**Kick-off: serving robot for restaurants**

Restaurants and canteens can't find enough floor staff, and waiters spend much of a shift walking between kitchen and tables. We will build a wheeled robot that finds its own way indoors with food on open shelves, and takes empty dishes back. Plan for 3,000 a year.

What customers need:

- Three shelves, 10 kg on each. Each takes a 330 mm round platter and 120 mm glasses. Some customers will later want four closer shelves on the same machine.
- 0.8 m/s on hard, dry floors, ramps up to 5 degrees and floor edges up to 5 mm, fully loaded.
- A stop from full speed within 400 mm, loaded, on the level and on those ramps.
- A turn on the spot in a 700 mm aisle with 80 mm free on each side.
- No taller than 1,350 mm. No heavier than 55 kg empty, so that two people can lift it into a van.
- A 50 N push at 1.1 m height, from any side, must not tip it over.
- It must notice a touch anywhere across its front.
- A spilled drink must not reach the electrics.
- Staff give orders on the robot itself. An emergency stop to IEC 60947-5-1 must be in reach of a standing adult.

Power: 48 V, 50 W on average, 10 hours on a charge, full again within 8 hours. It must fit our existing charging dock, which has two contacts, one above the other, 40 and 66 mm above the floor. The dock gives 54.6 V and 2 A.

We are an assembler of light electrical machines. We have no press tools for sheet metal, and final assembly is done by hand with ordinary tools. Outside surfaces must wipe clean and come to the line finished, because we have no paint shop for covers.

**Design reasoning**

**Where the wheels go**

The aisle settles the plan. With 80 mm free on each side of a 700 mm aisle, the robot must turn within 540 mm. If I drive a front axle 165 mm ahead of the middle, the tail of a 253 mm radius body sweeps 165 + 253 = 418 mm, a circle of 836 mm. So the drive wheels sit on the middle line, the base is round, and the circle is 506 mm.

That needs castors in front and behind, and then a ramp becomes a problem. Trailing castors touch the floor 142 mm ahead of the drive axle and 188 mm behind it. At the foot of a 5 degree ramp a rigid drive wheel hangs 142 × 188 / 330 × tan 5° = 7.1 mm clear. At the crest it lifts castors instead. I let four castors carry the body and put each drive wheel on a trailing swing arm that falls 9.7 mm and rises 7.6 mm between rubber stops.

**Pressing the tyres down**

Each arm pivots 110 mm ahead of the axle and 45 mm above the floor. A spring on an oil damper acts 155 mm from the pivot. At 55 N it would press each tyre down with 119 N, hub and arm included, and the loaded robot would need 0.42 m or more to stop down a 5 degree ramp. So the ring nuts on the dampers are wound down until each spring presses 77 N, which gives 77 × 155 / 110 = 109 N at the tyre. With the weight of hub and arm I reach about 150 N a tyre, 300 N for both. The low pivot helps the climb: each newton of thrust adds 45 / 110 = 0.41 N of tyre load. Braking takes off as much.

Loaded mass is 80 kg. A 5 degree ramp needs 68 N, and rolling at 2 % about 16 N. That is 84 N, or 3.6 N m a wheel at 86.5 mm radius. At friction 0.6 the tyres give 0.6 × 300 / (1 − 0.6 × 0.41) = 239 N.

A geared motor beside each wheel would have to share the 92 mm between tyre and battery with the arm and damper. I buy 6.5 inch hub motors instead: 6 N m rated, 18 N m peak, with encoder and bearings inside. 0.8 m/s is only 88 rpm, so no reducer is needed. Each axle's flat lies on its arm under a clamp with four M6 screws. At 1.5 kN a screw, the clamp holds 6 kN × 3.9 mm = 23 N m against the 18 N m peak.

The arms are forged in 6061-T6, then milled on both flanks and the axle seat. At 6,000 a year a die makes sense for a long, curved arm. Each turns on a 10 mm shoulder screw in two flanged plastic bushes.

**Carrying the shelves**

One mast at the rear would leave the sides open, but a load at a shelf's front lip would act about 440 mm from it. Two uprights beside the shelves, 35 mm behind the middle, cut that to 275 mm. They also leave the front open. Each upright is a 20 × 40 extrusion in 6063-T6, with a cable duct, screw ports and a wing for the rear shield's screws in the one section.

Below them a 4 mm deck stands on four 20 mm steel posts on a 6 mm pan. Both plates are laser-cut S235, which needs no press tool. A bent 4 mm crossbar ties the uprights at the top and carries the head.

Each shelf is a ribbed PC-ABS tray on a welded steel frame. With 10 kg at the middle of the lip, each 3 × 22 mm rail sees at most 50 N × 239 mm = 12 N m just ahead of its upright, or 49 MPa. A load to one side can at most double that to 99 MPa, far below S235's yield. A frame welded to a fixed width would fight the tolerance between the uprights, so the beams are welded to the left rail only. The right rail slides in their ends on tongues until its screws draw it home. Frames slide in on ledges in the inner liners, and steel spacers pressed into those liners keep plastic out of the screw joint. Ledges and threads for four levels, 169 mm apart, are there from the start.

**Seeing, and being touched**

The scanner looks out through a slot 147 to 173 mm above the floor. The slot's ends and the scanner's forward place give 216 degrees of view, with the posts behind it. Two stereo cameras under the deck, each 91 degrees wide and turned 25 degrees out, cover 141 degrees together.

Low on the front, two bought pressure strips lie under rubber bumper halves. A cover alone would give way behind them, so a 3 × 25 mm steel bar stands 0.5 mm behind it, except at the strips' last 30 mm, where their leads pass. 100 N on the bar's free end, 25 mm beyond its stay, gives 67 MPa.

**Skins and spills**

Vacuum-formed covers would need their fixing lugs glued on, twelve on the skirts and front covers alone. At 3,000 a year I mould the covers in ABS, 3 mm thick, coloured through, with lugs drafted along each tool's pull. The shield is a simple curve, so it is 3 mm smoked polycarbonate draped over a form.

The top cover's brim laps 1 mm outside the base covers on a foam seal. Collars stand 6 mm high round the uprights, and its screw holes are plugged.

**Power and stopping**

50 W for 10 hours is 500 Wh. A 48 V, 12 Ah pack holds 576 Wh and lies low between the wheels. At 2 A it needs 6 hours plus the final taper. Brass contacts in the rear of the base match the dock's heights.

The stop button makes the driver brake. A timer then cuts all relay coils after about a second, and two relays short the motors' phases. The same happens when power fails. The logic has its own 12 V converter, so a shorted lamp lead doesn't disable braking.

Head leads climb inside the uprights. Ducts, deck and crossbar are slotted, so a harness is laid in with its plugs on. Each motor lead makes a slack loop and is tied to a front post.

**Building and opening it**

Castors, tail feet, bumper bar and drives go onto the pan first, then battery, driver, power board and posts. The deck comes as a unit with uprights, computer and sensors. Base covers, top cover, crossbar, crown and head follow, then side shells, shield, ceiling and liners. Trays slide in last. To renew the battery, I unplug it behind the rear cover and lower its cradle from below on four screws.

**Check against the brief**

- Payload: three shelves at 10 kg, met at the rails with at most 99 MPa against 235; the whole loaded frame is to be tested. Four shelves are prepared; their load is to be tested too.
- Platter and glasses: met. The mat is 380 mm wide. There is at least 205 mm between levels, and 137 mm at the worst edge under the top shelf's curved ceiling. With four shelves only 86 mm is left there, and 120 mm over the tray's rim even in the middle, so 120 mm glasses miss: the upper three levels must come down, to 152 mm apart, or the buyer be asked whether lower glasses will do.
- Speed and ramps: met on dry floors, uphill with 3.6 N m against 6 and downhill with 68 − 16 = 52 N to hold back against 144 N of grip. Wet ramps are not covered.
- 5 mm edges: met forwards from a standstill on dry floors, missed in reverse, and to be tested rolling. A 63 mm castor needs 0.64 of its load as push. With about 267 N on the front pair that is 171 N, or 187 N with rolling, against 239 N of grip. It takes 8.1 N m a wheel for a moment, within the 18 N m peak. With 55 N springs the castors would need 192 N against 189 N of grip. In reverse, thrust takes load off the tyres as braking does, so they grip with only 144 N. The rear pair then carries about 285 N and needs 0.64 × 285 = 182 N, so the robot must turn and cross edges nose first; whether the buyer agrees to that is still to be asked.
- Stopping on the level: not shown yet. Braking takes 0.8² / (2 × 1) = 0.32 m of the 0.40 m. At 0.8 m/s the rest is gone in 0.1 s, so the delay before full braking must be measured and kept below that.
- Stopping down a 5 degree ramp: open for the same delay, with 0.32 m of braking on dry floors. With 300 N on the tyres, their grip of 0.6 × 300 / (1 + 0.6 × 0.41) = 144 N leaves (144 + 16 − 68) / 80 = 1.15 m/s², so the driver is set to brake at 1 m/s², on ramps and level alike. With 55 N springs grip would leave 0.77 m/s², so 0.42 m at best and more if the tyres slide. Staying there is missed, for want of the brakes named below.
- Aisle: met, 97 mm free on each side, and still 88 mm once 9 mm of strip and rubber runs round the skirts. Height: met, 1,205 mm of 1,350. Mass: 50 kg of 55 as drawn, which leaves 5 kg for the brakes and longer strips; they must be weighed in.
- 50 N push: to be tested. Empty, about 65 N m holds it against 55 N m backward. It does lean first: the castors carry only 190 N of its 490 N, so some 11 to 15 N sideways at the head starts to lean it, and a harder push brings it onto a rubber stop. That is the price of sprung drive wheels. Backward, the lean can spend all of the 10 N m in hand, so two aluminium feet under the pan's tail catch the robot. They end 8 mm above the floor, and 69 mm behind the rear castors' contact when those are turned forward. A 5 degree ramp takes 69 × tan 5° = 6 mm of the 8, and an edge 5 mm; an edge right at a ramp's foot can touch them in reverse. They touch the floor at a lean of 6.6 degrees. With the centre of mass at most 350 mm up, 490 × (0.133 + 0.069 − 0.35 × sin 6.6°) = 79 N m then holds the robot.
- Touch across the front: missed. The strips end 194 mm from the middle, which leaves the outer 59 mm on each side to scanner and cameras. Strips and backing must run on round the skirts to the widest point, and a glancing touch there has to be tested. Still to be worked out is how they pass the swell and the seam between front cover and skirt, and what holds the backing beside the wheel, where only 20 mm of pan is left.
- Spills: to be tested.
- Emergency stop: in reach, at 1.07 m. Its standard 22.3 mm hole doesn't prove IEC 60947-5-1, so the maker's certificate must be obtained.
- Orders: met, on a 7 inch touchscreen in the head.
- Finished covers: met, the colour is in the plastic. Wiping clean is to be tried on seams, screw heads and speaker holes.
- Hand assembly: to be tried. All screws take hex keys, but the head frame's clinched nuts and standoffs need a press and must come fitted.
- Run time and dock: the contacts match. Nominal capacity gives 11.5 hours without the brakes named below; with them run time is to be tested, as they may add at most 576 / 10 − 50 = 7.6 W on average. Charging within 8 hours is to be tested too, once the blocking diodes' drop and the current of electronics left on are worked out.

There is no mechanical brake. Switched off on a ramp, the robot creeps, so it must be parked on the level. It also creeps there after an emergency stop, so holding on a ramp is missed. Each hub motor needs a brake that springs shut without current and holds at least 68 N × 86.5 mm / 2 = 2.9 N m; keeping it open takes battery power. Still to be found is a motor of this size with such a brake inside, or a brake that fits the 17 mm between wheel and arm. The model below has neither these brakes nor the longer strips, and both hold up its release.

design.py (build123d, millimetres) builds the pieces and their assembly, and ends with product, the parts list, where each made piece names the folder of its shop programs. Its other words: bodies: what moves as one, the first standing still; joins: how the copies of a body hold; joints: a tree, each at 0 in the pose drawn; flexible: thin and springy; stops: copies that meet at the end of a range; loops: pins that close a linkage; rolls: how it runs on the floor; springs: their two ends; cables: drawn only; order: each copy with the way it comes from, and how far; show: about six seconds of the product at work; along: threaded on before the wire is fixed; in_place: wound, tied or threaded where it sits; carries: the load of its use; yearly: how many are made in a year; spec: the ratings, loads, sizes and flows of such a product; drives: what moves each axis; tools: tool points with their payload. Part 1 of 4:

FILE: design.py
"""Restaurant serving robot: two hub wheels on sprung swing arms, four castors, three trays, a smoked rear shield and a screen head.

x points forward (the open side), y to the left, z up from the floor between the drive wheels.
Bearings round the body are degrees from the front. Outlines are lists of (u, v) or (u, v, corner radius).
"""
import math
from functools import cache

from build123d import *


WALL = 3  # moulded covers
SEAM = 0.4  # gap between two covers
LEAD_IN = 0.5  # chamfer on bores and shaft ends
FAR = 300  # beyond the robot's plan
CLEAR = {3: 3.4, 4: 4.5, 5: 5.5, 6: 6.6, 8: 9}  # clearance holes, ISO 273 medium
PILOT = {2.9: 2.3, 3.5: 2.8, 4.2: 3.4}  # cored holes for thread-forming screws
PITCH = {3: 0.5, 4: 0.7, 5: 0.8, 6: 1, 8: 1.25}
HEADS = {"ISO7380": {3: (5.7, 1.65, 2), 4: (7.6, 2.2, 2.5), 5: (9.5, 2.75, 3), 6: (10.5, 3.3, 4)}, "ISO4762": {5: (8.5, 5, 4), 6: (10, 6, 5), 8: (13, 8, 6)},
         "TAPPING": {2.9: (5.5, 2.4, 2), 3.5: (6.6, 2.9, 2.5), 4.2: (8, 3.4, 3)}, "ISO7379": {8: (13, 5.5, 4), 10: (16, 7, 5)}}  # across, high, key
SIDES = (1, -1)  # left, right

# Base covers
BASE_R, BASE_Z0, BASE_Z1 = 243, 22, 250
SKIRT_R0, SKIRT_R1, SKIRT_Z = 253, 247, 160
SKIRT_KNEE_X, SKIRT_SLOPE = 7, 0.68  # where its edge turns down, and its run for each mm of fall
SKIRT_LIP, SKIRT_LIP_R = 16, 13  # the white covers swell out to meet it
SKIRT_PULL, FRONT_PULL, COVER_SEAM = 127, 53, 107  # left and right covers meet on the middle plane
TAIL_LIGHT = [(-43, 147, 3), (-31, 127, 5), (120, 129, 4), (120, 149, 4)]  # seen along SKIRT_PULL
SIDE_LIGHT_Z0, SIDE_LIGHT_Z1, SIDE_LIGHT_W = 46, 95, 18
LENS_FLANGE, LENS_LAP, STRIP_T = 1.4, 4, 3
SLOT_Z0, SLOT_Z1, SLOT_END = 147, 173, 72  # the lidar sees 216 degrees
NOTCH_Z, NOTCH_TOP, NOTCH_FOOT = 210, 59, 52
CAMERA_WINDOW_T, CAMERA_WINDOW_Z, CAMERA_WINDOW_ARC = 2, NOTCH_Z - 8, (0.1, NOTCH_TOP + 2)  # a pane in each front cover
BUMPER_R, BUMPER_Z, BUMPER_FOOT, BUMPER_TOP = 249, 51, 203, 186
BUMPER_BEAD = 3  # meets an obstacle first, and presses the collision strip
EDGE_Z0, EDGE_Z1, EDGE_ARC, EDGE_LEAD, EDGE_LEAD_D = 30, 43, (0.2, 52), 47, 10  # a collision strip runs the length of each bumper half; its plug passes the hole
BAR_R, BAR_T, BAR_H, BAR_ARC, BAR_END = 236.5, 3, 25, 44, 3  # a steel bar stands 0.5 behind the covers, and leads a knock on the bumper into the pan
STAY_BEARINGS, STAY_W, STAY_T, STAY_BEND_R = (-35, 0, 35), 30, 5, 7.5  # its stays pass between the castors
STAY_R = math.sqrt(BAR_R ** 2 - (STAY_W / 2) ** 2)
STAY_FOOT, STAY_REACH, STAY_PITCH, STAY_Z = 35, 19, 14, BASE_Z0 + 2
HATCH_Z, HATCH_W, HATCH_H = 218, 160, 54
POCKET_X, POCKET_W, POCKET_H, POCKET_T = -226, 134, 30, 2.5
SWITCH_Y, SWITCH_CUT, FUSE_Y, FUSE_D, SOCKET_Y, SOCKET_D = -44, (28.5, 22), 4, 12, 46, 16
FUSE_L, SOCKET_L, SWITCH_L = 30, 12, 26
SWITCH_TAB_X, SWITCH_TAB_Y, ROCKER_Z, ROCKER_TILT = 10, 5.5, 1.1, 8
VOICE_D, VOICE_HOLES = 2.5, [(a, z) for a in (96, 98.5, 101) for z in (172, 180)]
TAB_W, TAB_R, TAB_DRAFT = 16, 227, 0.55  # lugs that hold the covers to pan and deck
SKIRT_TABS, FRONT_TABS, DECK_TAB, DECK_TAB_R = (84, 124, 164), (14, 55), 66, 210
NOSE_TABS, NOSE_SCREW_Z = (3, 38), 183  # tabs from the deck hold the band above the lidar slot, out of the cameras' view
NOSE_KNEE_Z, NOSE_SET_BACK, NOSE_TAB_HOLES = 191, 20, (29, 38)  # each leans back to clear the camera window
SKIRT_RIB_Z, SKIRT_RIB_W, SKIRT_RIB_ARC, RIB_T = 26, 10, (69, 130), 1.6  # stiffens the skirt's lower edge beside the wheel
SKIRT_STOP, SKIRT_STOP_GAP = 175, 0.5  # a tab from the pan backs each skirt's upper corner at the rear seam
CLIP_BEARINGS, CLIP_Z, CLIP_W, CLIP_EYE = (108, 88), 118, 12, 3  # hold the side light's lead on the skirt
GUSSET_Y, GUSSET_T = 5.2, 1.4
DOCK_X, DOCK_W, DOCK_Z0, DOCK_Z1 = -246, 104, 24, 85
CONTACT_ZS, CONTACT_L, CONTACT_W, CONTACT_T, CONTACT_LEG = (40, 66), 84, 12, 1, 13
TOP_R, TOP_Z, TOP_LEAN = 237, 284, 5
RIM_SEAL_R, RIM_SEAL_W, RIM_SEAL_T, RIM_SEAL_SQUEEZE = 242, 4, 2, 0.6  # foam between the base covers and the brim
BRIM_R, BRIM_Z, BRIM_T, BRIM_FALL = BASE_R + 1, BASE_Z1 + RIM_SEAL_T - RIM_SEAL_SQUEEZE, 1.8, 8  # the top cover sheds spills outside the base covers
COLLAR_HOLE = [(-82, 206.1, 2), (2, 206.1, 2), (2, 227, 2), (-56, 227, 2), (-82, 212, 2)]  # round an upright, its wing and a lead
COLLAR_T, COLLAR_Z, PLUG_D = 1.7, TOP_Z + 6, 13
TOP_WELLS = [(x, y) for x in (-130, 130) for y in (-130, 130)]

# Body
BODY_RADII = [(242, 215), (247, 355), (245, 485), (240.3, 750), (234.5, 1080)]  # (radius, height)
BODY_SIDE = [(-280, 1033), (-192, 1036, 150), (-54, 976, 150), (7, 905, 100), (64, 345, 200), (45, 254, 22), (-280, 254)]
BODY_EDGE_R, BODY_ROLL = 10, 6  # the shell's edge rolls inward
WINDOW = [(-280, 960), (-205, 953, 150), (-103, 908, 50), (-67, 850, 50), (-67, 414, 20), (-205, 372, 200), (-280, 369)]
SHIELD_R, SHIELD_T, SHIELD_LAP, SHIELD_GAP = 232, 3, 15, 1
SHELL_PULL = 109  # also the bearing of the shield's screws
SHIELD_SCREW_ZS = [427 + 137 * k for k in range(4)]
BROW_BEARING, HATCH_BEARING = 113, 110  # the pairs of screws in the brow and in the rear cover
APRON_TAB, APRON_TAB_R = 170, 208
BAY_Y, LINER_T, LINER_X = 204, 2.5, -88
ARCH_Z, ARCH_R = 856, 84  # the ceiling springs from the liners
CEILING_R, CROWN_RIM = 222, 6
CROWN_HOLE = (-157, -60, 32)  # x0, x1, half width
CROWN_BOSSES = [(-66, y) for y in (-125, -60, 60, 125)]
CROWN_RESTS, CROWN_REST_R = (128, 142, 156, 170), 227  # ribs in the side shells carry the crown's rim
CROWN_REST_TIP, CROWN_REST_ROOT, CROWN_REST_H, CROWN_REST_LEAD = 10, 24, 40, 2
CEILING_WELLS = [(x, y) for x in (-85, -145) for y in (-90, 90)]
BAY_LIGHTS, BAY_LIGHT_L, BAY_LIGHT_W, BAY_LIGHT_LEAN = [(34, 358), (4, 657)], 66, 7, 6

# Trays
TRAY_ZS = [289 + 228 * k for k in range(3)]
FOUR_TRAY_ZS = [289 + 169 * k for k in range(1, 4)]  # spare holes for the four-tray setting
TRAY_FRONT, TRAY_BACK, TRAY_Y, TRAY_CORNER, TRAY_BACK_CORNER = 240, -222, 200.5, 150, 190
TRAY_FLOOR, TRAY_H, TRAY_FLARE, TRAY_RIB, TRAY_RIB_Z, TRAY_RIB_PITCH = 15, 24, 9, 1.6, 3, 60
MAT_T, MAT_INSET, TRAY_LAND = 2, 10.6, 1.8
RAIL_T, RAIL_H, RAIL_X0, RAIL_SWEEP = 3, 22, -72, 25
RAIL_SCREW_Z, RAIL_PITCH, RAIL_SPACER_D, RAIL_SPACER_L = 31, 28, 10, 3  # the spacers are pressed into the liner, so that metal is clamped on metal
RAIL_PLAY, LEDGE_H, LEDGE_X, LOWEST_LEDGE_X = 0.5, 4, 0, 36  # a frame slides in on ledges, and under a hook at their end
# The beams are welded to the left rail only. The right rail slides in their ends on two tongues: it is pushed in by 1.8 to enter, and its screws draw it out to its upright
TONGUE_W, TONGUE_T, TONGUE_HOLE, TONGUE_TIP, BEAM_END_GAP = 15, 6, 7, 14, 6  # a tray screw passes the hole, and keeps the rail captive within 2 each way
BEAM_XS, BEAM_W, BEAM_H, BEAM_WALL, BEAM_CORNER, BEAM_SCREW_Y = (-58, 76), 20, 10, 1.5, 2, 90
OUTRIGGER_L = 120  # carries a rib of the tray out to each end

# Head and neck
HEAD_AT, HEAD_LEAN = (-26.5, 0, 1105), 20  # middle of the face
HEAD_W, HEAD_H, HEAD_D, HEAD_CORNER, HEAD_BACK_R, BEZEL_D = 274, 216, 61, 44, 24, 11
HEAD_RISE = 15  # the back stands higher than the face, so that the top is nearly level
FACE_RIM, FACE_INSET, FACE_T = 9, 9.5, 2
FACE_TAPE_W, FACE_TAPE_T = 12, 0.5  # double-sided acrylic foam holds the glass, and lets the bezel grow and shrink under it
FACE_SEAT = FACE_T + FACE_TAPE_T
HEAD_VENT_L, HEAD_VENT_W = 60, 3  # a slit in the seam on each side
SCREEN_V, SCREEN = -28, (165, 100, 6)  # 7 inch, 1024 x 600
EYES_V, EYES = 58, (150, 50, 5)
ANTENNA_V, ANTENNA = 72, (60, 12, 1)
BEZEL_BOSSES = [(u, v) for u in (-106, 106) for v in (-32, 32)]
HEAD_SCREWS = [(u, v) for u in (-17, 17) for v in (0, 36)]
HEAD_BOARD, HEAD_BOARD_PITCH = (130, 92, 1.6), (118, 80)
HEAD_PORT_V, HEAD_PORT, NAPE_W = -30, (47, 22), 74  # the board's sockets stand through a window in frame, shell and bracket, and are plugged from the open neck
HEAD_SOCKETS = {"USB": (-17, (7, 14.5, 15), (5.1, 12.5, 9)), "power": (-4.5, (10, 11, 15), (6.3, 6.3, 9)),
                "RJ45": (12.5, (16, 16.5, 17), (11.9, 8.4, 14))}  # u, body, mouth: USB-A, 5.5 x 2.1 locking jack, 8P8C
NECK_SIDE = [(-162, 960, 13), (-162, 1125, 13), (-70, 1125, 13), (-30, 1030, 13), (-54, 945, 13)]
NECK_ARM = [(-224, 1113, 13), (-224, 1146, 13), (-80, 1146, 13), (-62, 1088, 13)]
NECK_Y, NECK_ARM_Y, NECK_EDGE_R = 42, 48, 10
NECK_PORT, NECK_PORT_T = [(-150, 1091, 9), (-114, 1089, 14), (-97, 1049, 11), (-147, 1046, 9)], 1.5
PORT_PLAY, PORT_COVER_INSET, PORT_LEDGE = 0.3, 4.5, 8
NECK_WELLS = [(-130, 1124), (-130, 1032)]
NECK_ANCHOR = (17, 1043)  # the screw that holds each half to the mast
NECK_FORK_ZS = (NECK_ANCHOR[1] - 3.2, NECK_ANCHOR[1] + 3.2, 1094)  # ribs that straddle the mast, two of them under that screw's head
STOP_X, STOP_Z, STOP_HOLE, STOP_COLLAR, STOP_TRAVEL = -153, 1071, 22.3, 29.5, 5  # IEC 60947-5-1, 22 mm
SKY_X, SKY_Z, SKY_LENS = -194, 1123, 14  # ceiling camera
NECK_BRACKET_W, NECK_T, NECK_R, BRACKET_T, BRACKET_R = 52, 5, 7.5, 3, 3
STANDOFF_D, STANDOFF_L, CLINCH_D = 4.2, 10, 5.4
NECK_FOOT_XS, NECK_FOOT_Y, NECK_PIN_Y = (-132, -88), 12, 21

# Chassis
PAN_R, PAN_Z, PAN_T = 237, 85, 6
PAN_TOP = PAN_Z + PAN_T
DECK_R, DECK_Z, DECK_T = 235, 240, 4
DECK_TOP = DECK_Z + DECK_T
POSTS, POST_D, POST_THREAD = [(x, y) for x in (62, -100) for y in (105, -105)], 20, 16
PIN_D, PIN_L, PIN_WALL, PIN_SLOT = 2.5, 12, 0.5, 0.3  # ISO 8752 spring pins locate clevises, posts, mast and head bracket
PIN_SEAT, PIN_SLIP, POST_PIN_X = 7, 2.6, 7
GROOVE_X, GROOVE_DRAFT, GROOVE_CORNER = POSTS[0][0] + POST_D / 2, 1, 5.5
GROOVE_Z = (SLOT_Z0 + SLOT_Z1) / 2
UPRIGHT_X, UPRIGHT_Y, UPRIGHT_W, UPRIGHT_D, UPRIGHT_TOP = -35, BAY_Y + LINER_T, 40, 20, 910
UPRIGHT_WALL, UPRIGHT_PORT, UPRIGHT_THREAD, WING_R, WING_T = 6, 15, 18, 224.5, 5
DUCT_Y, DUCT_SLOT, BUSHING_D = UPRIGHT_Y + 11.5, 9, 16  # ducts, deck and crossbar are slotted outward: a harness is laid in from the side with its plugs on
LINER_SCREW_ZS = (420, 610, 725)
FOOT_SCREW_Z, FOOT_SCREW_Y = 268, 180
CROSSBAR_T, CROSSBAR_Z, CROSSBAR_KNEE, CROSSBAR_END = 4, 950, 191, 227
COVER_TAB_T, COVER_TAB_HOLES, COVER_TAB_REACH = 4, (12, 60), 13
BATTERY, CRADLE_Z, CRADLE_T, CRADLE_SCREW_X, PAD_T = (168, 150, 104), 27, 2, 97, 6
BATTERY_PLAY, PAD_SQUEEZE, PAD_RIM = 1, 2, 20  # the cradle unscrews from below; its foam presses the pack up against the strap
FLANGE_T, WASHER_T = 2, 0.8  # base plates of driver, computer and castors; washers lift the driver off the castor screws' tips
LIDAR_X, LIDAR_Z, LIDAR_HEAD, LIDAR_PITCH = 150, 199, 52, 44
LIDAR_SEAT_L, LIDAR_FOOT_L = 58, 34
STEREO_X, STEREO_Y, STEREO_DROP, STEREO_YAW = 196, 56, 14, 25  # both look level: their fields span 141 degrees, and take in the floor from 350 on and the robot's own height at 1.5 m
SPEAKER_AT, SPEAKER_PITCH = (-35, 229, 176), 32
DRIVER_X, DRIVER, DRIVER_PITCH = 166, (97, 150, 31), (56, 140)
COMPUTER_X, COMPUTER, COMPUTER_PITCH = -50, (110, 150, 32), (80, 140)
PLUG_Y, DRIVER_PLUG_XS, DRIVER_PLUG_Z, COMPUTER_PLUG_XS, COMPUTER_PLUG_Z, BATTERY_PLUG = 65, (152, 166, 180, 138), 108, (-72, -50, -28), 218, (-60, -44)
STEREO_PITCH, SKY_PITCH = 52, 24
IMU_X, IMU_PITCH = 32, 36
FAN_AT, FAN_PITCH = (-130, -150), 32
RESISTOR_AT, RESISTOR, RESISTOR_PITCH, RESISTOR_TAG = (-124, 153), (14, 50, 15), (21.4, 39.7), 35
RELAY_X, RELAY_Y, RELAY, RELAY_PITCH, RELAY_TAB_X, RELAY_TAB_H = 66, 140, (36, 28, 30), 46, 12, 8  # each shorts a motor's phases when its coil is dead
BOARD_PLUGS = {"battery": (34, -44), "fuse": (34, -14), "driver": (34, 44), "stop": (16, -67), "head": (2, -67), "lights right": (-10, -67),
               "bay right": (-22, -67), "computer": (16, 67), "pack": (1, 67), "lights left": (-12, 67), "bay left": (-23, 67), "switch": (-39, 24),
               "bumper right": (-39, -54), "brake": (-39, -41), "fan": (-39, -28), "dock": (-39, -11), "charger": (-39, 11), "bumper left": (-39, 54),
               "relay left": (29, 67), "relay right": (29, -67)}  # on the power board
BOARD_X, BOARD_Y, BOARD, BOARD_CORNER, SPACER_H = -163, 15, (92, 180, 1.6), 3, 18
BOARD_HOLES = [*[(41, y) for y in (-65, -29, 29, 65, 99)], *[(-41, y) for y in (-65, 0, 65, 99)]]
PEG_D, PEG_PITCH, PEG_OFFSET = 3, 12.3, 3.2  # Mega-Fit header of the fuse's leads
EDGE_DUCT_R = 218
PAN_DUCTS = [(-220, 0), *[(EDGE_DUCT_R * math.cos(math.radians(EDGE_LEAD)), s * EDGE_DUCT_R * math.sin(math.radians(EDGE_LEAD))) for s in SIDES]]
DECK_DUCTS = [(45, 195), (45, -195)]
UPRIGHT_DUCTS = [(UPRIGHT_X, s * DUCT_Y) for s in SIDES]

# Running gear. The body stands on four castors. Each drive wheel trails on a swing arm, whose spring and own weight press the tyre down with 150 N;
# the pivot lies low and ahead of it
WHEEL_D, WHEEL_W, WHEEL_Y, RIM_D = 173, 45, 190, 140  # 6.5 inch hub motor
AXLE_D, AXLE_FLAT, AXLE_END = 16, 7, 123.5
AXLE_Z, MOTOR_LEAD_D = WHEEL_D / 2, 6
LEAD_ROOM = 22  # the pan is open this far inboard of the damper, so that the motor's lead swings clear of its edge
TIE_Y, TIE_Z = (POST_D + MOTOR_LEAD_D) / 2, 136  # each motor's lead is tied to a front post
PIVOT_X, PIVOT_Z, ARM_Y, ARM_W, ARM_DRAFT = 110, 45, 137, 26, 3
ARM_DROOP, ARM_BUMP = -5, 4  # the wheel falls 9.7 and rises 7.6; the foot and the crest of a 5 degree ramp take 7.2
BUSH_D, BUSH_BORE, BUSH_L, BUSH_FLANGE, BUSH_PRESS = 12, 10, 10, 1, 0.06
SEAT_Z, SEAT_STOCK, FLANK_STOCK = AXLE_Z - AXLE_FLAT - PIVOT_Z, 2, 1  # the axle's seat on the arm, from the pivot
CLAMP_L, CLAMP_H, CLAMP_GAP, CLAMP_PITCH, CLAMP_THREAD = 44, 21, 1, (30, 13), 16
CLEVIS_L, CLEVIS_H, CLEVIS_BASE, CLEVIS_GAP, CLEVIS_TAPPED, CLEVIS_REAMED = 34, 52, 12, 28.6, 13, 11
CLEVIS_THREAD, HANGER_THREAD, RAIL_THREAD = 12, 10, 12
CLEVIS_YS = (-(CLEVIS_GAP + CLEVIS_TAPPED) / 2, (CLEVIS_GAP + CLEVIS_REAMED) / 2)
CLEVIS_HOLES = [(x, y) for x in (-10.5, 10.5) for y in CLEVIS_YS]
BUFFER_XS, BUFFER_D, BUFFER_H = (152, -78), 15, 10  # under the pan, over the arm's nose and tail
DAMPER_X, DAMPER_Z, DAMPER_L, DAMPER_EYE = -45, 60, 164, 11.6
DAMPER_OUT, DAMPER_IN, PISTON_Z = 16, 14, 105  # the buffers touch at 13.5 and 10.8, and are squeezed before the damper ends
DAMPER_Y = ARM_Y - ARM_W / 2 - 6
HANGER_L, HANGER_W, HANGER_H, HANGER_PITCH = 36, 15, 25, 22
SPRING_D, SPRING_WIRE, SPRING_COILS, SPRING_FREE, SPRING_L, SPRING_Z = 29, 2.5, 7, 78, 52.8, 50  # 77 N and 3 N/mm: at the tyre 109 N and 6 N/mm
CASTOR_D, CASTOR_W, CASTOR_TRAIL, CASTOR_PLATE, CASTOR_PITCH, CASTOR_T = 63, 22, 23, 60, 48, 2
FRONT_CASTOR, REAR_CASTOR = (165, 64), (-165, 95)  # each swivels 4 clear of its neighbours
CASTORS = [(x, s * y) for x, y in (FRONT_CASTOR, REAR_CASTOR) for s in SIDES]
TAIL_FOOT_X, TAIL_FOOT_Y, TAIL_FOOT_D, TAIL_FOOT_Z, TAIL_FOOT_THREAD = -205, 20, 16, 8, 12  # catch the robot when it leans back; a 5 degree ramp takes 6 of the 8 below them

UP, DOWN = (0, 0, 1), (0, 0, -1)
STAND = (Align.CENTER, Align.CENTER, Align.MIN)
HANG = (Align.CENTER, Align.CENTER, Align.MAX)
SIDE_VIEW = Plane.XZ  # u = x, v = z; it faces -y


def sin(angle):
    return math.sin(math.radians(angle))


def cos(angle):
    return math.cos(math.radians(angle))


def tan(angle):
    return math.tan(math.radians(angle))


def polar(r, bearing, z=0):
    return Vector(r * cos(bearing), r * sin(bearing), z)


def facing(bearing, r=0, z=0):
    """The upright plane that looks outward along a bearing."""
    return Plane(polar(r, bearing, z), polar(1, bearing + 90), polar(1, bearing))


def aim(at, way):
    """A place whose z axis points that way: the side of a screw's head."""
    return Plane(Vector(at), z_dir=Vector(way)).location


def grid(x, y, pitch):
    dx, dy = pitch if isinstance(pitch, tuple) else (pitch, pitch)
    return [(x + i * dx / 2, y + j * dy / 2) for i in SIDES for j in SIDES]


def outline(points, grow=0):
    with BuildSketch() as sketch:
        area = sum(a[0] * b[1] - a[1] * b[0] for a, b in zip(points, points[1:] + points[:1]))
        Polygon(*[p[:2] for p in (points if area > 0 else points[::-1])], align=None)
        for u, v, r in (p for p in points if len(p) == 3):
            fillet(sketch.vertices().sort_by_distance((u, v, 0))[0], r)
        if grow:
            offset(amount=grow, kind=Kind.INTERSECTION)
    return sketch.sketch


def prism(plane, points, start=-FAR, end=FAR, grow=0, taper=0):
    with BuildPart() as part:
        extrude(plane.offset(start) * outline(points, grow), end - start, dir=plane.z_dir, taper=taper)
    return part.part


def turned(points):
    with BuildPart() as part:
        revolve(Plane.XZ * outline(points), Axis.Z)
    return part.part


def drum(r, z0, z1, bore=0):
    return turned([(bore, z0), (r, z0), (r, z1), (bore, z1)])


def block(x0, x1, y0, y1, z0, z1):
    return Solid.make_box(x1 - x0, y1 - y0, z1 - z0, Plane((x0, y0, z0)))


def pegs(places, d, length, draft=0):
    """Pins, holes or bosses that run back from each place, and widen by the draft."""
    peg = turned([(0, 0), (d / 2, 0), (d / 2 + abs(length) * tan(draft), -length), (0, -length)])
    return [place * peg for place in places]


def holes(places, size, wall=WALL):
    """Clearance holes through a curved or drafted wall, for the screws at these places."""
    return pegs([at * Pos(0, 0, 1) for at in places], CLEAR[size], wall + 2)


def pilots(places, size, depth):
    """Cored holes for thread-forming screws, with half a degree of draft."""
    return pegs(places, PILOT[size] + 0.1, depth, -0.55)


def pin_seats(places):
    """Drilled holes that grip spring pins."""
    return [at * turned([(0, 0), (PIN_D / 2, 0), (PIN_D / 2, -PIN_SEAT), (0, -PIN_SEAT - 0.3 * PIN_D)]) for at in places]


def ring_arc(section, start, end):
    """A section of (radius, height), swept from one bearing to another."""
    with BuildPart() as part:
        revolve(Plane.XZ.rotated((0, 0, start)) * outline(section), Axis.Z, end - start)
    return part.part


def band(r0, r1, z0, z1, arc):
    """A curved strip as long as that arc, with its middle toward the front."""
    half = (arc[1] - arc[0]) / 2
    return ring_arc([(r0, z0), (r1, z0), (r1, z1), (r0, z1)], -half, half)


def folded(plane, path, t, r, start=-FAR, end=FAR):
    """Sheet of thickness t whose middle follows the path, bent to the inner radius r."""
    points = [Vector(p) for p in path]
    ways = [(b - a).normalized() for a, b in zip(points, points[1:])]
    faces = {1: [], -1: []}
    for p, a, b in zip(points, ways[:1] + ways, ways + ways[-1:]):
        mitre, turn = Vector(-a.Y - b.Y, a.X + b.X) * (t / 2 / (1 + a.dot(b))), a.cross(b).Z
        for side in SIDES:
            corner = p + mitre * side
            faces[side].append((corner.X, corner.Y, *([r if turn * side > 0 else r + t] if abs(turn) > 1e-6 else [])))
    return prism(plane, faces[1] + faces[-1][::-1], start, end)


def skirt_radius(z):
    return SKIRT_R0 - (SKIRT_R0 - SKIRT_R1) * (z - BASE_Z0) / (SKIRT_Z - BASE_Z0)


def body_radius(z):
    curve = Edge.make_spline([Vector(r, 0, h) for r, h in BODY_RADII])
    return min(curve.positions([k / 400 for k in range(401)]), key=lambda p: abs(p.Z - z)).X


HEAD = Plane(HEAD_AT, (0, 1, 0), (cos(HEAD_LEAN), 0, sin(HEAD_LEAN)))  # u to the left, v up the face, z out of it
NAPE = HEAD.offset(-HEAD_D - NECK_T / 2)
BROW_R = round(body_radius(UPRIGHT_TOP + CROSSBAR_T + COVER_TAB_HOLES[1]) - WALL - 1, 1)
RAIL_Y, RAIL_R = UPRIGHT_Y - RAIL_SPACER_L - RAIL_T / 2, TRAY_CORNER
RAIL_KNEE = TRAY_FRONT - TRAY_CORNER + (RAIL_R + RAIL_T / 2) * tan(RAIL_SWEEP / 2)
CRADLE_X = (BATTERY[0] + CRADLE_T) / 2 + BATTERY_PLAY
BATTERY_Z = CRADLE_Z + CRADLE_T + PAD_T - PAD_SQUEEZE


def symmetric(path):
    return [(-p[0], *p[1:]) for p in path[::-1]] + path


# Bent pieces: plane of the section, middle line, thickness, inner radius
CRADLE_FOLD = (SIDE_VIEW, symmetric([(CRADLE_X, CRADLE_Z + CRADLE_T / 2), (CRADLE_X, PAN_Z - CRADLE_T / 2), (CRADLE_SCREW_X + 9, PAN_Z - CRADLE_T / 2)]), CRADLE_T, 2)
STRAP_FOLD = (SIDE_VIEW, symmetric([(CRADLE_X, BATTERY_Z + BATTERY[2] + CRADLE_T / 2), (CRADLE_X, PAN_TOP + CRADLE_T / 2), (CRADLE_SCREW_X + 9, PAN_TOP + CRADLE_T / 2)]), CRADLE_T, 2)
CROSSBAR_FOLD = (Plane.YZ, symmetric([(CROSSBAR_KNEE - CROSSBAR_Z + UPRIGHT_TOP, CROSSBAR_Z + CROSSBAR_T / 2), (CROSSBAR_KNEE, UPRIGHT_TOP + CROSSBAR_T / 2), (CROSSBAR_END + 1, UPRIGHT_TOP + CROSSBAR_T / 2)]), CROSSBAR_T, 4)
FOOT_FOLD = (Plane.YZ, [(-38, BRACKET_T / 2), (-BRACKET_T / 2, BRACKET_T / 2), (-BRACKET_T / 2, 35)], BRACKET_T, BRACKET_R)
COVER_TAB_FOLD = (SIDE_VIEW, [(-COVER_TAB_REACH - 6, COVER_TAB_T / 2), (-COVER_TAB_T / 2, COVER_TAB_T / 2), (-COVER_TAB_T / 2, COVER_TAB_HOLES[1] + 7)], COVER_TAB_T, 4)
NOSE_TAB_FOLD = (SIDE_VIEW, [(-NOSE_TAB_HOLES[1] - 6, -BRACKET_T / 2), (-NOSE_SET_BACK, -BRACKET_T / 2), *[(-BRACKET_T / 2, z - DECK_Z) for z in (NOSE_KNEE_Z, NOSE_SCREW_Z - 6)]], BRACKET_T, BRACKET_R)
STAY_FOLD = (SIDE_VIEW, [(-STAY_FOOT, -STAY_T / 2), (-STAY_T / 2, -STAY_T / 2), (-STAY_T / 2, STAY_Z - PAN_Z)], STAY_T, STAY_BEND_R)
BAR_TIPS = [tuple(polar(BAR_R + BAR_T / 2, s * BAR_ARC) + polar(BAR_END, s * (BAR_ARC + 90)))[:2] for s in SIDES]
BAR_FOLD = (Plane.XY, [BAR_TIPS[0], ((BAR_R + BAR_T / 2) / cos(BAR_ARC), 0), BAR_TIPS[1]], BAR_T, BAR_R)
LIDAR_FOLD = (Plane.YZ, symmetric([(38, LIDAR_Z - DECK_Z + 1), (38, -1), (62, -1)]), 2, 2)
STEREO_FOLD = (SIDE_VIEW, [(-24, -1), (-1, -1), (-1, -STEREO_DROP - 8)], 2, 2)
SPEAKER_FOLD = (Plane.YZ, [(-24, DECK_Z - SPEAKER_AT[2] - BRACKET_T / 2), (BRACKET_T / 2, DECK_Z - SPEAKER_AT[2] - BRACKET_T / 2), (BRACKET_T / 2, -22)], BRACKET_T, BRACKET_R)
RAIL_FOLD = (Plane.XY, [(RAIL_X0, RAIL_Y), (RAIL_KNEE, RAIL_Y), (RAIL_KNEE + 38 * cos(RAIL_SWEEP), RAIL_Y - 38 * sin(RAIL_SWEEP))], RAIL_T, RAIL_R)
NECK_FOOT_Z = CROSSBAR_Z + CROSSBAR_T + NECK_T / 2
MAST_FOLD = (SIDE_VIEW, [(STOP_X + 34, NECK_FOOT_Z), (STOP_X + NECK_T / 2, NECK_FOOT_Z), (STOP_X + NECK_T / 2, SKY_Z - NECK_T / 2), (SKY_X - 18, SKY_Z - NECK_T / 2)], NECK_T, NECK_R)
NAPE_KNEE, NAPE_TOP = (NAPE.from_local_coords((0, v)) for v in (-66, 46))
HEAD_BRACKET_FOLD = (SIDE_VIEW, [(NAPE_KNEE.X - 34, NECK_FOOT_Z), (NAPE_KNEE.X, NECK_FOOT_Z), (NAPE_KNEE.X, NAPE_KNEE.Z), (NAPE_TOP.X, NAPE_TOP.Z)], NECK_T, NECK_R)
SCREEN_FRAME_Z = -11  # where the bezel's bosses lie on it
SCREEN_FRAME_FOLD = (SIDE_VIEW, symmetric([(88, WALL - HEAD_D + BRACKET_T / 2), (88, SCREEN_FRAME_Z - BRACKET_T / 2), (114, SCREEN_FRAME_Z - BRACKET_T / 2)]), BRACKET_T, 4)
CONTACT_FOLD = (Plane.XY, symmetric([((CONTACT_L - CONTACT_T) / 2, CONTACT_T / 2), ((CONTACT_L - CONTACT_T) / 2, -CONTACT_LEG)]), CONTACT_T, 1)

# Places of the repeated pieces
CLEVIS_AT = [Plane((PIVOT_X, s * ARM_Y, PAN_Z), (-s, 0, 0), DOWN).location for s in SIDES]
HUB_AT = [Plane((0, s * WHEEL_Y, AXLE_Z), (s, 0, 0), (0, s, 0)).location for s in SIDES]
HANGER_Y = DAMPER_Y - 6 - HANGER_W / 2
FOOT_AT = [Location((UPRIGHT_X, s * UPRIGHT_Y, DECK_TOP), (0, 0, 90 - 90 * s)) for s in SIDES]
BASE_TAB_AT = [Plane(polar(BASE_R - WALL - 0.15, s * HATCH_BEARING, DECK_Z), polar(1, s * HATCH_BEARING), DOWN).location for s in SIDES]
BROW_TAB_AT = [Location(polar(BROW_R, s * BROW_BEARING, UPRIGHT_TOP + CROSSBAR_T), (0, 0, s * BROW_BEARING)) for s in SIDES]
SKIRT_STOP_AT = [Location(polar(SKIRT_R1 - WALL - SKIRT_STOP_GAP, s * SKIRT_STOP, PAN_TOP), (0, 0, s * SKIRT_STOP)) for s in SIDES]
COVER_TAB_AT = BASE_TAB_AT + BROW_TAB_AT + SKIRT_STOP_AT
STEREO_AT = [Location((STEREO_X, s * STEREO_Y, DECK_Z), (0, 0, s * STEREO_YAW)) for s in SIDES]
STEREO_CAMERA_AT = [at * Pos(0, 0, -STEREO_DROP) for at in STEREO_AT]
OUTRIGGERS = [(x + k * (BEAM_W + OUTRIGGER_L) / 2, s * TRAY_RIB_PITCH) for x, k in zip(BEAM_XS, (-1, 1)) for s in SIDES]
CLIP_AT = [Plane(polar(skirt_radius(CLIP_Z) - WALL, s * a, CLIP_Z), polar(1, s * a + 90), polar(BASE_Z0 - SKIRT_Z, s * a, SKIRT_R1 - SKIRT_R0)).location for s in SIDES for a in CLIP_BEARINGS]
CLEVIS_PINS = [at * aim((0, y, 0), DOWN) for at in CLEVIS_AT for y in CLEVIS_YS]
POST_PINS = [aim((x + POST_PIN_X, y, PAN_TOP), DOWN) for x, y in POSTS]
NECK_PINS = [aim((x, s * NECK_PIN_Y, CROSSBAR_Z + CROSSBAR_T), DOWN) for x in NECK_FOOT_XS for s in SIDES]
SPEAKER_BRACKET_AT = [Location((SPEAKER_AT[0], s * SPEAKER_AT[1], SPEAKER_AT[2])) for s in SIDES]
LIDAR_BRACKET_AT = Location((LIDAR_X, 0, DECK_Z))
BUFFER_AT = [aim((x, s * ARM_Y, PAN_Z), DOWN) for s in SIDES for x in BUFFER_XS]
RELAY_AT = [Location((RELAY_X, s * RELAY_Y, PAN_TOP)) for s in SIDES]
STAY_AT = [Location(polar(STAY_R, a, PAN_Z), (0, 0, a)) for a in STAY_BEARINGS]
NOSE_TAB_AT = [Location(polar(BASE_R - WALL - 0.15, s * a, DECK_Z), (0, 0, s * a)) for s in SIDES for a in NOSE_TABS]
STOP_AT = Plane((STOP_X, 0, STOP_Z), (0, 1, 0), (-1, 0, 0)).location
SWITCH_AT, FUSE_AT, SOCKET_AT = (Plane((POCKET_X, y, HATCH_Z), (0, 1, 0), (-1, 0, 0)).location for y in (SWITCH_Y, FUSE_Y, SOCKET_Y))

# Screws: where each head bears
CASTOR_SCREWS = [aim((*p, PAN_Z - FLANGE_T), DOWN) for c in CASTORS for p in grid(*c, CASTOR_PITCH)]
TAIL_FOOT_SCREWS = [aim((TAIL_FOOT_X, s * TAIL_FOOT_Y, PAN_TOP), UP) for s in SIDES]
CLEVIS_SCREWS = [at * aim((*p, -PAN_T), DOWN) for at in CLEVIS_AT for p in CLEVIS_HOLES]
CLAMP_SCREWS = [aim((*p, AXLE_Z - AXLE_FLAT + CLAMP_GAP + CLAMP_H), UP) for s in SIDES for p in grid(0, s * ARM_Y, CLAMP_PITCH)]
POST_SCREWS = [aim((*p, z), way) for z, way in ((PAN_Z, DOWN), (DECK_TOP, UP)) for p in POSTS]
CRADLE_SCREWS = [aim((*p, PAN_Z - CRADLE_T), DOWN) for p in grid(0, 0, (2 * CRADLE_SCREW_X, 100))]
STRAP_SCREWS = [aim((s * CRADLE_SCREW_X, 0, PAN_TOP + CRADLE_T), UP) for s in SIDES]
DRIVER_SCREWS = [aim((*p, PAN_TOP + WASHER_T + FLANGE_T), UP) for p in grid(DRIVER_X, 0, DRIVER_PITCH)]
BOARD_SCREWS = [aim((BOARD_X + x, y, PAN_TOP + SPACER_H + BOARD[2]), UP) for x, y in BOARD_HOLES]
FAN_SCREWS = [aim((*p, PAN_TOP + 10), UP) for p in grid(*FAN_AT, FAN_PITCH)]
RESISTOR_FEET = [(k * RESISTOR_PITCH[0] / 2, k * RESISTOR_PITCH[1] / 2) for k in SIDES]
RESISTOR_SCREWS = [Pos(RESISTOR_AT) * aim((*p, PAN_TOP + FLANGE_T), UP) for p in RESISTOR_FEET]
RELAY_SCREWS = [at * aim((k * RELAY_PITCH / 2, 0, FLANGE_T), UP) for at in RELAY_AT for k in SIDES]
STAY_SCREWS = [at * aim((-STAY_REACH, k * STAY_PITCH / 2, -STAY_T), DOWN) for at in STAY_AT for k in SIDES]
GROOVE_SCREWS = [aim((GROOVE_X + WALL, y, GROOVE_Z), (1, 0, 0)) for x, y in POSTS[:2]]
DOCK_SCREWS = [aim((-TAB_R + 1, s * 30, PAN_Z - WALL), DOWN) for s in SIDES]
SKIRT_SCREWS = [aim(polar(TAB_R, s * a, PAN_Z - WALL), DOWN) for s in SIDES for a in SKIRT_TABS]
FRONT_SCREWS = [aim(polar(TAB_R, s * a, PAN_Z - WALL), DOWN) for s in SIDES for a in FRONT_TABS]
FRONT_TOP_SCREWS = [aim(polar(DECK_TAB_R, s * DECK_TAB, DECK_TOP + WALL), UP) for s in SIDES]
HANGER_SCREWS = [aim((DAMPER_X + k * HANGER_PITCH / 2, s * HANGER_Y, DECK_TOP), UP) for s in SIDES for k in SIDES]
UPRIGHT_SCREWS = [aim((UPRIGHT_X + k * UPRIGHT_PORT, s * (UPRIGHT_Y + UPRIGHT_D / 2), z), way) for z, way in ((DECK_Z, DOWN), (UPRIGHT_TOP + CROSSBAR_T, UP)) for s in SIDES for k in SIDES]
FOOT_SCREWS = [aim((UPRIGHT_X + k * 10, s * FOOT_SCREW_Y, DECK_TOP + BRACKET_T), UP) for s in SIDES for k in SIDES]
HEEL_SCREWS = [aim((UPRIGHT_X + k * 6, s * (UPRIGHT_Y - BRACKET_T), FOOT_SCREW_Z), (0, -s, 0)) for s in SIDES for k in SIDES]
TAB_SCREWS = [at * aim((-COVER_TAB_REACH, 0, COVER_TAB_T), UP) for at in COVER_TAB_AT]
REAR_SCREWS = [facing(s * HATCH_BEARING, BASE_R, DECK_Z - h).location for s in SIDES for h in COVER_TAB_HOLES]
NOSE_TAB_SCREWS = [at * aim((-x, 0, -BRACKET_T), DOWN) for at in NOSE_TAB_AT for x in NOSE_TAB_HOLES]
NOSE_SCREWS = [facing(s * a, BASE_R, NOSE_SCREW_Z).location for s in SIDES for a in NOSE_TABS]
BROW_SCREWS = [facing(s * BROW_BEARING, body_radius(UPRIGHT_TOP + CROSSBAR_T + h - 3), UPRIGHT_TOP + CROSSBAR_T + h).location for s in SIDES for h in COVER_TAB_HOLES]
COMPUTER_SCREWS = [aim((*p, DECK_Z - FLANGE_T), DOWN) for p in grid(COMPUTER_X, 0, COMPUTER_PITCH)]
IMU_SCREWS = [aim((IMU_X, s * IMU_PITCH / 2, DECK_Z - 2), DOWN) for s in SIDES]
LIDAR_SCREWS = [aim((*p, LIDAR_Z + 2), UP) for p in grid(LIDAR_X, 0, LIDAR_PITCH)]
SENSOR_SCREWS = [*[aim((*p, DECK_Z - 2), DOWN) for p in grid(LIDAR_X - (LIDAR_SEAT_L - LIDAR_FOOT_L) / 2, 0, (20, 106))],
                 *[at * aim((-15, k * 16, -2), DOWN) for at in STEREO_AT for k in SIDES]]
SPEAKER_BRACKET_SCREWS = [aim((SPEAKER_AT[0] + u, s * (SPEAKER_AT[1] - 15), DECK_Z - BRACKET_T), DOWN) for s in SIDES for u in (35, 51)]
STEREO_SCREWS = [at * aim((-2, k * STEREO_PITCH / 2, 0), (-1, 0, 0)) for at in STEREO_CAMERA_AT for k in SIDES]
SPEAKER_SCREWS = [aim((x, s * (SPEAKER_AT[1] - 3), z), (0, -s, 0)) for s in SIDES for x, z in grid(SPEAKER_AT[0], SPEAKER_AT[2], SPEAKER_PITCH)]
TOP_SCREWS = [aim((*p, DECK_TOP + WALL), UP) for p in TOP_WELLS]
APRON_SCREWS = [aim(polar(APRON_TAB_R, s * APRON_TAB, TOP_Z + WALL), UP) for s in SIDES]
SHIELD_SCREWS = [facing(s * SHELL_PULL, SHIELD_R, z).location for s in SIDES for z in SHIELD_SCREW_ZS]
CROWN_SCREWS = [aim((*p, CROSSBAR_Z), DOWN) for p in CROWN_BOSSES]
NECK_FOOT_SCREWS = [aim((x, s * NECK_FOOT_Y, CROSSBAR_Z), DOWN) for x in NECK_FOOT_XS for s in SIDES]
ANCHOR_SCREWS = [aim((NECK_SIDE[0][0] + 0.35, s * NECK_ANCHOR[0], NECK_ANCHOR[1]), (-1, 0, 0)) for s in SIDES]
SKY_SCREWS = [aim((SKY_X, s * SKY_PITCH / 2, SKY_Z - NECK_T), DOWN) for s in SIDES]
NECK_SCREWS = [aim((x, -22 + WALL, z), (0, 1, 0)) for x, z in NECK_WELLS]
CEILING_SCREWS = [aim((*p, CROSSBAR_Z - LINER_T), DOWN) for p in CEILING_WELLS]
LINER_SCREWS = [aim((UPRIGHT_X, s * BAY_Y, z), (0, -s, 0)) for s in SIDES for z in LINER_SCREW_ZS]
RAIL_XS = [UPRIGHT_X + k * RAIL_PITCH / 2 for k in SIDES]
RAIL_SCREWS = [aim((x, s * (RAIL_Y - RAIL_T / 2), z + RAIL_SCREW_Z), (0, -s, 0)) for z in TRAY_ZS for s in SIDES for x in RAIL_XS]
RAIL_SPACER_AT = [aim((x, s * UPRIGHT_Y, z + RAIL_SCREW_Z), (0, -s, 0)) for s in SIDES for z in TRAY_ZS + FOUR_TRAY_ZS for x in RAIL_XS]
RAIL_SEATS = RAIL_SPACER_AT[:len(RAIL_SPACER_AT) // 2]
TRAY_SCREWS = [aim((x, s * BEAM_SCREW_Y, z), DOWN) for z in TRAY_ZS for x in BEAM_XS for s in SIDES]


# ---------------------------------------------------------------- base covers

def skirt_edge_x(z):
    return SKIRT_KNEE_X + (SKIRT_Z - z) * SKIRT_SLOPE


def skirt_zone(grow=0):
    return prism(SIDE_VIEW, [(-FAR, SKIRT_Z), (SKIRT_KNEE_X, SKIRT_Z, 35), (skirt_edge_x(-60), -60), (-FAR, -60)], grow=grow)


def skirt_cone(inset=0):
    return turned([(0, -30), *[(skirt_radius(z) - inset, z) for z in (-30, BASE_Z1)], (0, BASE_Z1)])


@cache
def base_form(inset=0):
    """The base as one solid, running on past its upper and lower edges."""
    with BuildPart() as form:
        add(skirt_cone(inset))
        add(skirt_zone(SKIRT_LIP - inset), mode=Mode.INTERSECT)
        fillet([e for e in form.faces().filter_by(GeomType.CONE).edges() if e.center().Z > 0], SKIRT_LIP_R - inset)
        add(drum(BASE_R - inset, -30, BASE_Z1 + 50))
    return form.part


@cache
def base_wall():
    with BuildPart() as wall:
        add(base_form())
        add(base_form(WALL), mode=Mode.SUBTRACT)
        add(drum(FAR, BASE_Z0, BASE_Z1), mode=Mode.INTERSECT)
    return wall.part


def sector(start, end):
    return prism(Plane.XY, [(0, 0), *[tuple(polar(2 * FAR, a))[:2] for a in (start, (start + end) / 2, end)]], 0, FAR, -SEAM / 2)


def lug(at, pull, seat=15):
    """A drafted lug under a screw's head. It runs out to the wall along the mould's pull, and bears on its plate as far as seat.
    One that hangs under the pan takes kicks, and has two gussets."""
    side = [*[(u, u * tan(TAB_DRAFT)) for u in (-8, 91)], *[(u, (seat - u) * tan(TAB_DRAFT) - WALL) for u in (91, -8)]]
    plan = [(-7, 1 - TAB_W / 2, 4), (90, -6 - TAB_W / 2), (90, TAB_W / 2 + 6), (-7, TAB_W / 2 - 1, 4)]
    blade = [(u, s * (GUSSET_T / 2 + u * tan(TAB_DRAFT))) for u, s in ((-5, -1), (61, -1), (61, 1), (-5, 1))]
    with BuildPart() as part:
        add(prism(SIDE_VIEW, side) & prism(Plane.XY, plan))
        if at.position.Z < PAN_Z:
            gusset = prism(SIDE_VIEW, [(-4, -1), (60, -1), (60, 56), (-4, 6)]) & prism(Plane.XY, blade)
            add([Pos(0, s * GUSSET_Y) * gusset for s in SIDES])
    return Plane(at.position, polar(1, pull), at.z_axis.direction).location * part.part


def wall_rib(r, z, width, arc):
    """A drafted rib along the inside of a round wall, with its upper face at z."""
    slope = tan(1.5)
    return ring_arc([(r + 1, z + slope), (r - width, z - width * slope), (r - width, z - RIB_T + width * slope), (r + 1, z - RIB_T - slope)], *arc)


def tail_light_zone(grow=0, draft=0):
    return prism(facing(SKIRT_PULL), TAIL_LIGHT, 200, SKIRT_R0, grow, draft)


def side_light_zone(grow=0, past=0):
    corners = [(skirt_edge_x(z) + u, z) for z, u in ((SIDE_LIGHT_Z0, past), (SIDE_LIGHT_Z1, past), (SIDE_LIGHT_Z1, -SIDE_LIGHT_W + 5), (SIDE_LIGHT_Z1 - 20, -SIDE_LIGHT_W - 4), (SIDE_LIGHT_Z0, -SIDE_LIGHT_W))]
    return prism(SIDE_VIEW, corners, -FAR, 0, grow)


@cache
def skirt_moulding():
    with BuildPart() as skirt:
        add(base_wall())
        add(block(-FAR, FAR, SEAM / 2, FAR, 0, FAR), mode=Mode.INTERSECT)
        add(skirt_zone(), mode=Mode.INTERSECT)
        add([tail_light_zone(), side_light_zone(past=5)], mode=Mode.SUBTRACT)
        add(block(-FAR, 0, -1, DOCK_W / 2 + SEAM, 0, DOCK_Z1 + SEAM), mode=Mode.SUBTRACT)
        add([lug(at, SKIRT_PULL) & skirt_cone(WALL / 2) for at in SKIRT_SCREWS[:3]])
        add(wall_rib(skirt_radius(SKIRT_RIB_Z) - WALL, SKIRT_RIB_Z, SKIRT_RIB_W, SKIRT_RIB_ARC))
    return skirt.part


@cache
def make_skirt_left():
    with BuildPart() as skirt:
        add(skirt_moulding())
        add(holes(SKIRT_SCREWS[:3], 4), mode=Mode.SUBTRACT)
    return skirt.part


def other_hand(left):
    with BuildPart() as right:
        mirror(left, Plane.XZ)
    return right.part


def make_skirt_right():
    return other_hand(make_skirt_left())


def lens(flange, face):
    """A diffuser that lies flush in the skirt, with a flange behind it."""
    with BuildPart() as part:
        add((skirt_cone(WALL) - skirt_cone(WALL + LENS_FLANGE)) & flange)
        add((skirt_cone() - skirt_cone(WALL + LENS_FLANGE / 2)) & face)
    return part.part


def light_strip(zone):
    with BuildPart() as strip:
        add(skirt_cone(WALL + LENS_FLANGE) - skirt_cone(WALL + LENS_FLANGE + STRIP_T))
        add(zone(-2.5), mode=Mode.INTERSECT)
    return strip.part


def make_tail_lens_left():
    return lens(tail_light_zone(LENS_LAP), tail_light_zone(draft=0.7))


def make_tail_lens_right():
    return other_hand(make_tail_lens_left())


def make_side_lens_left():
    return lens(side_light_zone(LENS_LAP), side_light_zone(-0.3))


def make_side_lens_right():
    return other_hand(make_side_lens_left())

@cache
def front_cover_moulding():
    def across(bearing):
        return BASE_R * sin(bearing - FRONT_PULL)
    slot = [(-FAR, SLOT_Z0), (across(SLOT_END), SLOT_Z0, 3), (across(SLOT_END), SLOT_Z1, 3), (-FAR, SLOT_Z1)]
    notch = [(-FAR, NOTCH_Z), (across(NOTCH_FOOT), NOTCH_Z, 14), (across(NOTCH_TOP), BASE_Z1 + 1), (-FAR, BASE_Z1 + 1)]
    with BuildPart() as cover:
        add(base_wall())
        add(sector(0, COVER_SEAM), mode=Mode.INTERSECT)
        add(skirt_zone(SEAM), mode=Mode.SUBTRACT)
        add([prism(facing(FRONT_PULL), cut, 0, FAR) for cut in (slot, notch)], mode=Mode.SUBTRACT)
        lugs = [*[lug(at, FRONT_PULL) for at in FRONT_SCREWS[:2]], lug(FRONT_TOP_SCREWS[0], FRONT_PULL, 25)]
        add([each & drum(BASE_R - WALL / 2, 0, FAR) for each in lugs])
        add(wall_rib(BASE_R - WALL, CAMERA_WINDOW_Z, CAMERA_WINDOW_T + 1, (3, NOTCH_FOOT)))  # the camera window stands on it
    return cover.part


VOICE_AT = [facing(a, SKIRT_R0, z).location for a, z in VOICE_HOLES]
EDGE_LEAD_AT = facing(EDGE_LEAD, SKIRT_R0, (EDGE_Z0 + EDGE_Z1) / 2).location


@cache
def make_front_cover_left():
    with BuildPart() as cover:
        add(front_cover_moulding())
        add(holes(FRONT_SCREWS[:2] + FRONT_TOP_SCREWS[:1] + NOSE_SCREWS[:2], 4), mode=Mode.SUBTRACT)
        add(pegs(VOICE_AT, VOICE_D, 16) + pegs([EDGE_LEAD_AT], EDGE_LEAD_D, 16), mode=Mode.SUBTRACT)
    return cover.part


def make_front_cover_right():
    return other_hand(make_front_cover_left())


def rounded(w, h, r, v=0):
    return [(-w / 2, v - h / 2, r), (w / 2, v - h / 2, r), (w / 2, v + h / 2, r), (-w / 2, v + h / 2, r)]


def hatch_pocket(grow=0):
    return prism(facing(180), rounded(POCKET_W, POCKET_H, 4, HATCH_Z), -POCKET_X - grow, 260, grow, taper=-2)


def hatch_pad(inset=0):
    return prism(facing(180), rounded(HATCH_W, HATCH_H, 8, HATCH_Z), 0, FAR, -inset) & drum(BASE_R + 1 - inset, 0, FAR, BASE_R - 1)


@cache
def rear_cover_moulding():
    with BuildPart() as cover:
        add(base_wall())
        add(sector(COVER_SEAM, 360 - COVER_SEAM), mode=Mode.INTERSECT)
        add(skirt_zone(SEAM), mode=Mode.SUBTRACT)
        add([hatch_pad(), hatch_pocket(POCKET_T) & drum(BASE_R - WALL / 2, 0, FAR)])
        add(hatch_pocket(), mode=Mode.SUBTRACT)
        with BuildSketch(Plane.YZ.offset(POCKET_X)):
            with Locations((SWITCH_Y, HATCH_Z)):
                Rectangle(SWITCH_CUT[0] + 0.2, SWITCH_CUT[1])  # rocker switch 31 x 25
            for y, d in ((FUSE_Y, FUSE_D), (SOCKET_Y, SOCKET_D)):  # 5 x 20 fuse holder, GX16 socket
                with Locations((y, HATCH_Z)):
                    Circle(d / 2 + 0.15)
        extrude(amount=POCKET_T, mode=Mode.SUBTRACT)
    return cover.part


def make_rear_cover():
    with BuildPart() as cover:
        add(rear_cover_moulding())
        add(holes(REAR_SCREWS, 4), mode=Mode.SUBTRACT)
    return cover.part


def groove_form(grow=0):
    """The scan gap, which opens toward the front."""
    back, front = GROOVE_X + WALL - grow, FAR
    half = [(SLOT_Z1 - SLOT_Z0) / 2 + grow + (x - BASE_R) * tan(GROOVE_DRAFT) for x in (back, front)]
    return prism(SIDE_VIEW, [(back, GROOVE_Z - half[0], GROOVE_CORNER + grow), (front, GROOVE_Z - half[1]), (front, GROOVE_Z + half[1]), (back, GROOVE_Z + half[0], GROOVE_CORNER + grow)])


def lidar_hole():
    return Pos(LIDAR_X, 0) * drum(LIDAR_HEAD / 2 + 1.5, GROOVE_Z, FAR)


def make_lidar_groove():
    with BuildPart() as groove:
        add(groove_form(WALL))
        add(drum(BASE_R - WALL - SEAM, 0, FAR), mode=Mode.INTERSECT)
        add([groove_form(), lidar_hole(), *pegs(GROOVE_SCREWS, CLEAR[4], WALL)], mode=Mode.SUBTRACT)
    return groove.part


def make_camera_window():
    return band(BASE_R - WALL - CAMERA_WINDOW_T, BASE_R - WALL, CAMERA_WINDOW_Z, BASE_Z1, CAMERA_WINDOW_ARC)


def make_collision_strip():
    return band(BASE_R, BASE_R + STRIP_T, EDGE_Z0, EDGE_Z1, EDGE_ARC)


def edge_room(grow=0):
    return drum(BASE_R + STRIP_T, EDGE_Z0 - grow, EDGE_Z1 + grow, BASE_R - grow) & block(0, FAR, -FAR, (BASE_R + STRIP_T) * sin(EDGE_ARC[1]) + grow, 0, FAR)


@cache
def make_bumper_left():
    bead = [(BUMPER_R, EDGE_Z0 + 2), (BUMPER_R + BUMPER_BEAD, EDGE_Z0 + 5, 2), (BUMPER_R + BUMPER_BEAD, EDGE_Z1 - 5, 2), (BUMPER_R, EDGE_Z1 - 2)]
    with BuildPart() as bumper:
        add(turned([(BASE_R, BASE_Z0), (BUMPER_R, BASE_Z0, 3), *bead, (BUMPER_R, BUMPER_Z, 3), (BASE_R, BUMPER_Z)]))
        ends = [(SEAM / 2, 0), (SEAM / 2, BUMPER_Z + 5), (BUMPER_TOP - 8, BUMPER_Z + 5), (BUMPER_FOOT - 2, BUMPER_Z - 10, 14), (BUMPER_FOOT + 2, 0)]
        add(prism(Plane.YZ, ends, 0, FAR), mode=Mode.INTERSECT)
        add(edge_room(0.5), mode=Mode.SUBTRACT)
    return bumper.part


def make_bumper_right():
    return other_hand(make_bumper_left())


def dock_carrier_moulding():
    with BuildPart() as carrier:
        add(prism(SIDE_VIEW, [(DOCK_X, DOCK_Z0), (DOCK_X, DOCK_Z1), (DOCK_X + WALL, DOCK_Z1), (DOCK_X + WALL, DOCK_Z0)], -DOCK_W / 2, DOCK_W / 2))
        add([lug(at, 180, 10) & block(DOCK_X + 1, 0, -FAR, FAR, 0, FAR) for at in DOCK_SCREWS])
        with BuildSketch(Plane.YZ.offset(DOCK_X)):  # the contacts' legs pass through
            with Locations(*[(s * (CONTACT_L / 2 - CONTACT_T), z) for s in SIDES for z in CONTACT_ZS]):
                Rectangle(2 * CONTACT_T + 0.4, CONTACT_W + 0.4)
        extrude(amount=WALL, mode=Mode.SUBTRACT)
    return carrier.part


def make_dock_carrier():
    with BuildPart() as carrier:
        add(dock_carrier_moulding())
        add(holes(DOCK_SCREWS, 4), mode=Mode.SUBTRACT)
    return carrier.part


def top_form(inset=0):
    foot, lean = BASE_Z1 - 40, tan(TOP_LEAN)
    return turned([(0, foot), (TOP_R - inset + (BASE_Z1 - foot) * lean, foot), (TOP_R - inset - (TOP_Z - inset - BASE_Z1) * lean, TOP_Z - inset, 14 - inset), (0, TOP_Z - inset)])


def top_wells(grow=0):
    floor = PLUG_D - 2 * (TOP_Z - DECK_TOP - WALL) * tan(1.5)
    return pegs([at * Pos(0, 0, -grow) for at in TOP_SCREWS], floor + 2 * grow, -50, 1.5)


def collars(grow, foot, top=COLLAR_Z):
    left = prism(Plane.XY, COLLAR_HOLE, foot, top, grow + (COLLAR_Z - foot) * tan(TAB_DRAFT), TAB_DRAFT)
    return [left, other_hand(left)]


def make_top_cover():
    root = TOP_R - WALL / 2
    with BuildPart() as cover:
        add(top_form() - top_form(WALL))
        split(bisect_by=Plane.XY.offset(BRIM_Z))
        add(turned([(root, BRIM_Z), (BRIM_R, BRIM_Z), (BRIM_R - 0.1, BRIM_Z + BRIM_T - LEAD_IN), (BRIM_R - 0.1 - LEAD_IN, BRIM_Z + BRIM_T),
                    (root, BRIM_Z + BRIM_T + (BRIM_R - root) * tan(BRIM_FALL))]))
        add([collar - top_form(WALL / 2) for collar in collars(COLLAR_T, BRIM_Z + 8)])  # keep spills off the uprights
        add([well & top_form(WALL / 2) for well in top_wells(WALL)])
        add(pegs([at * Pos(0, 0, -WALL - 13) for at in APRON_SCREWS], 7.4, -11, 1))
        add(top_wells() + pegs(TOP_SCREWS, CLEAR[4], WALL) + pilots(APRON_SCREWS, 3.5, 14) + collars(0, BASE_Z1, COLLAR_Z + 1), mode=Mode.SUBTRACT)
        add(pegs(FRONT_TOP_SCREWS, PLUG_D, -50), mode=Mode.SUBTRACT)  # with the plugs out, a driver reaches the front covers' upper screws
    return cover.part
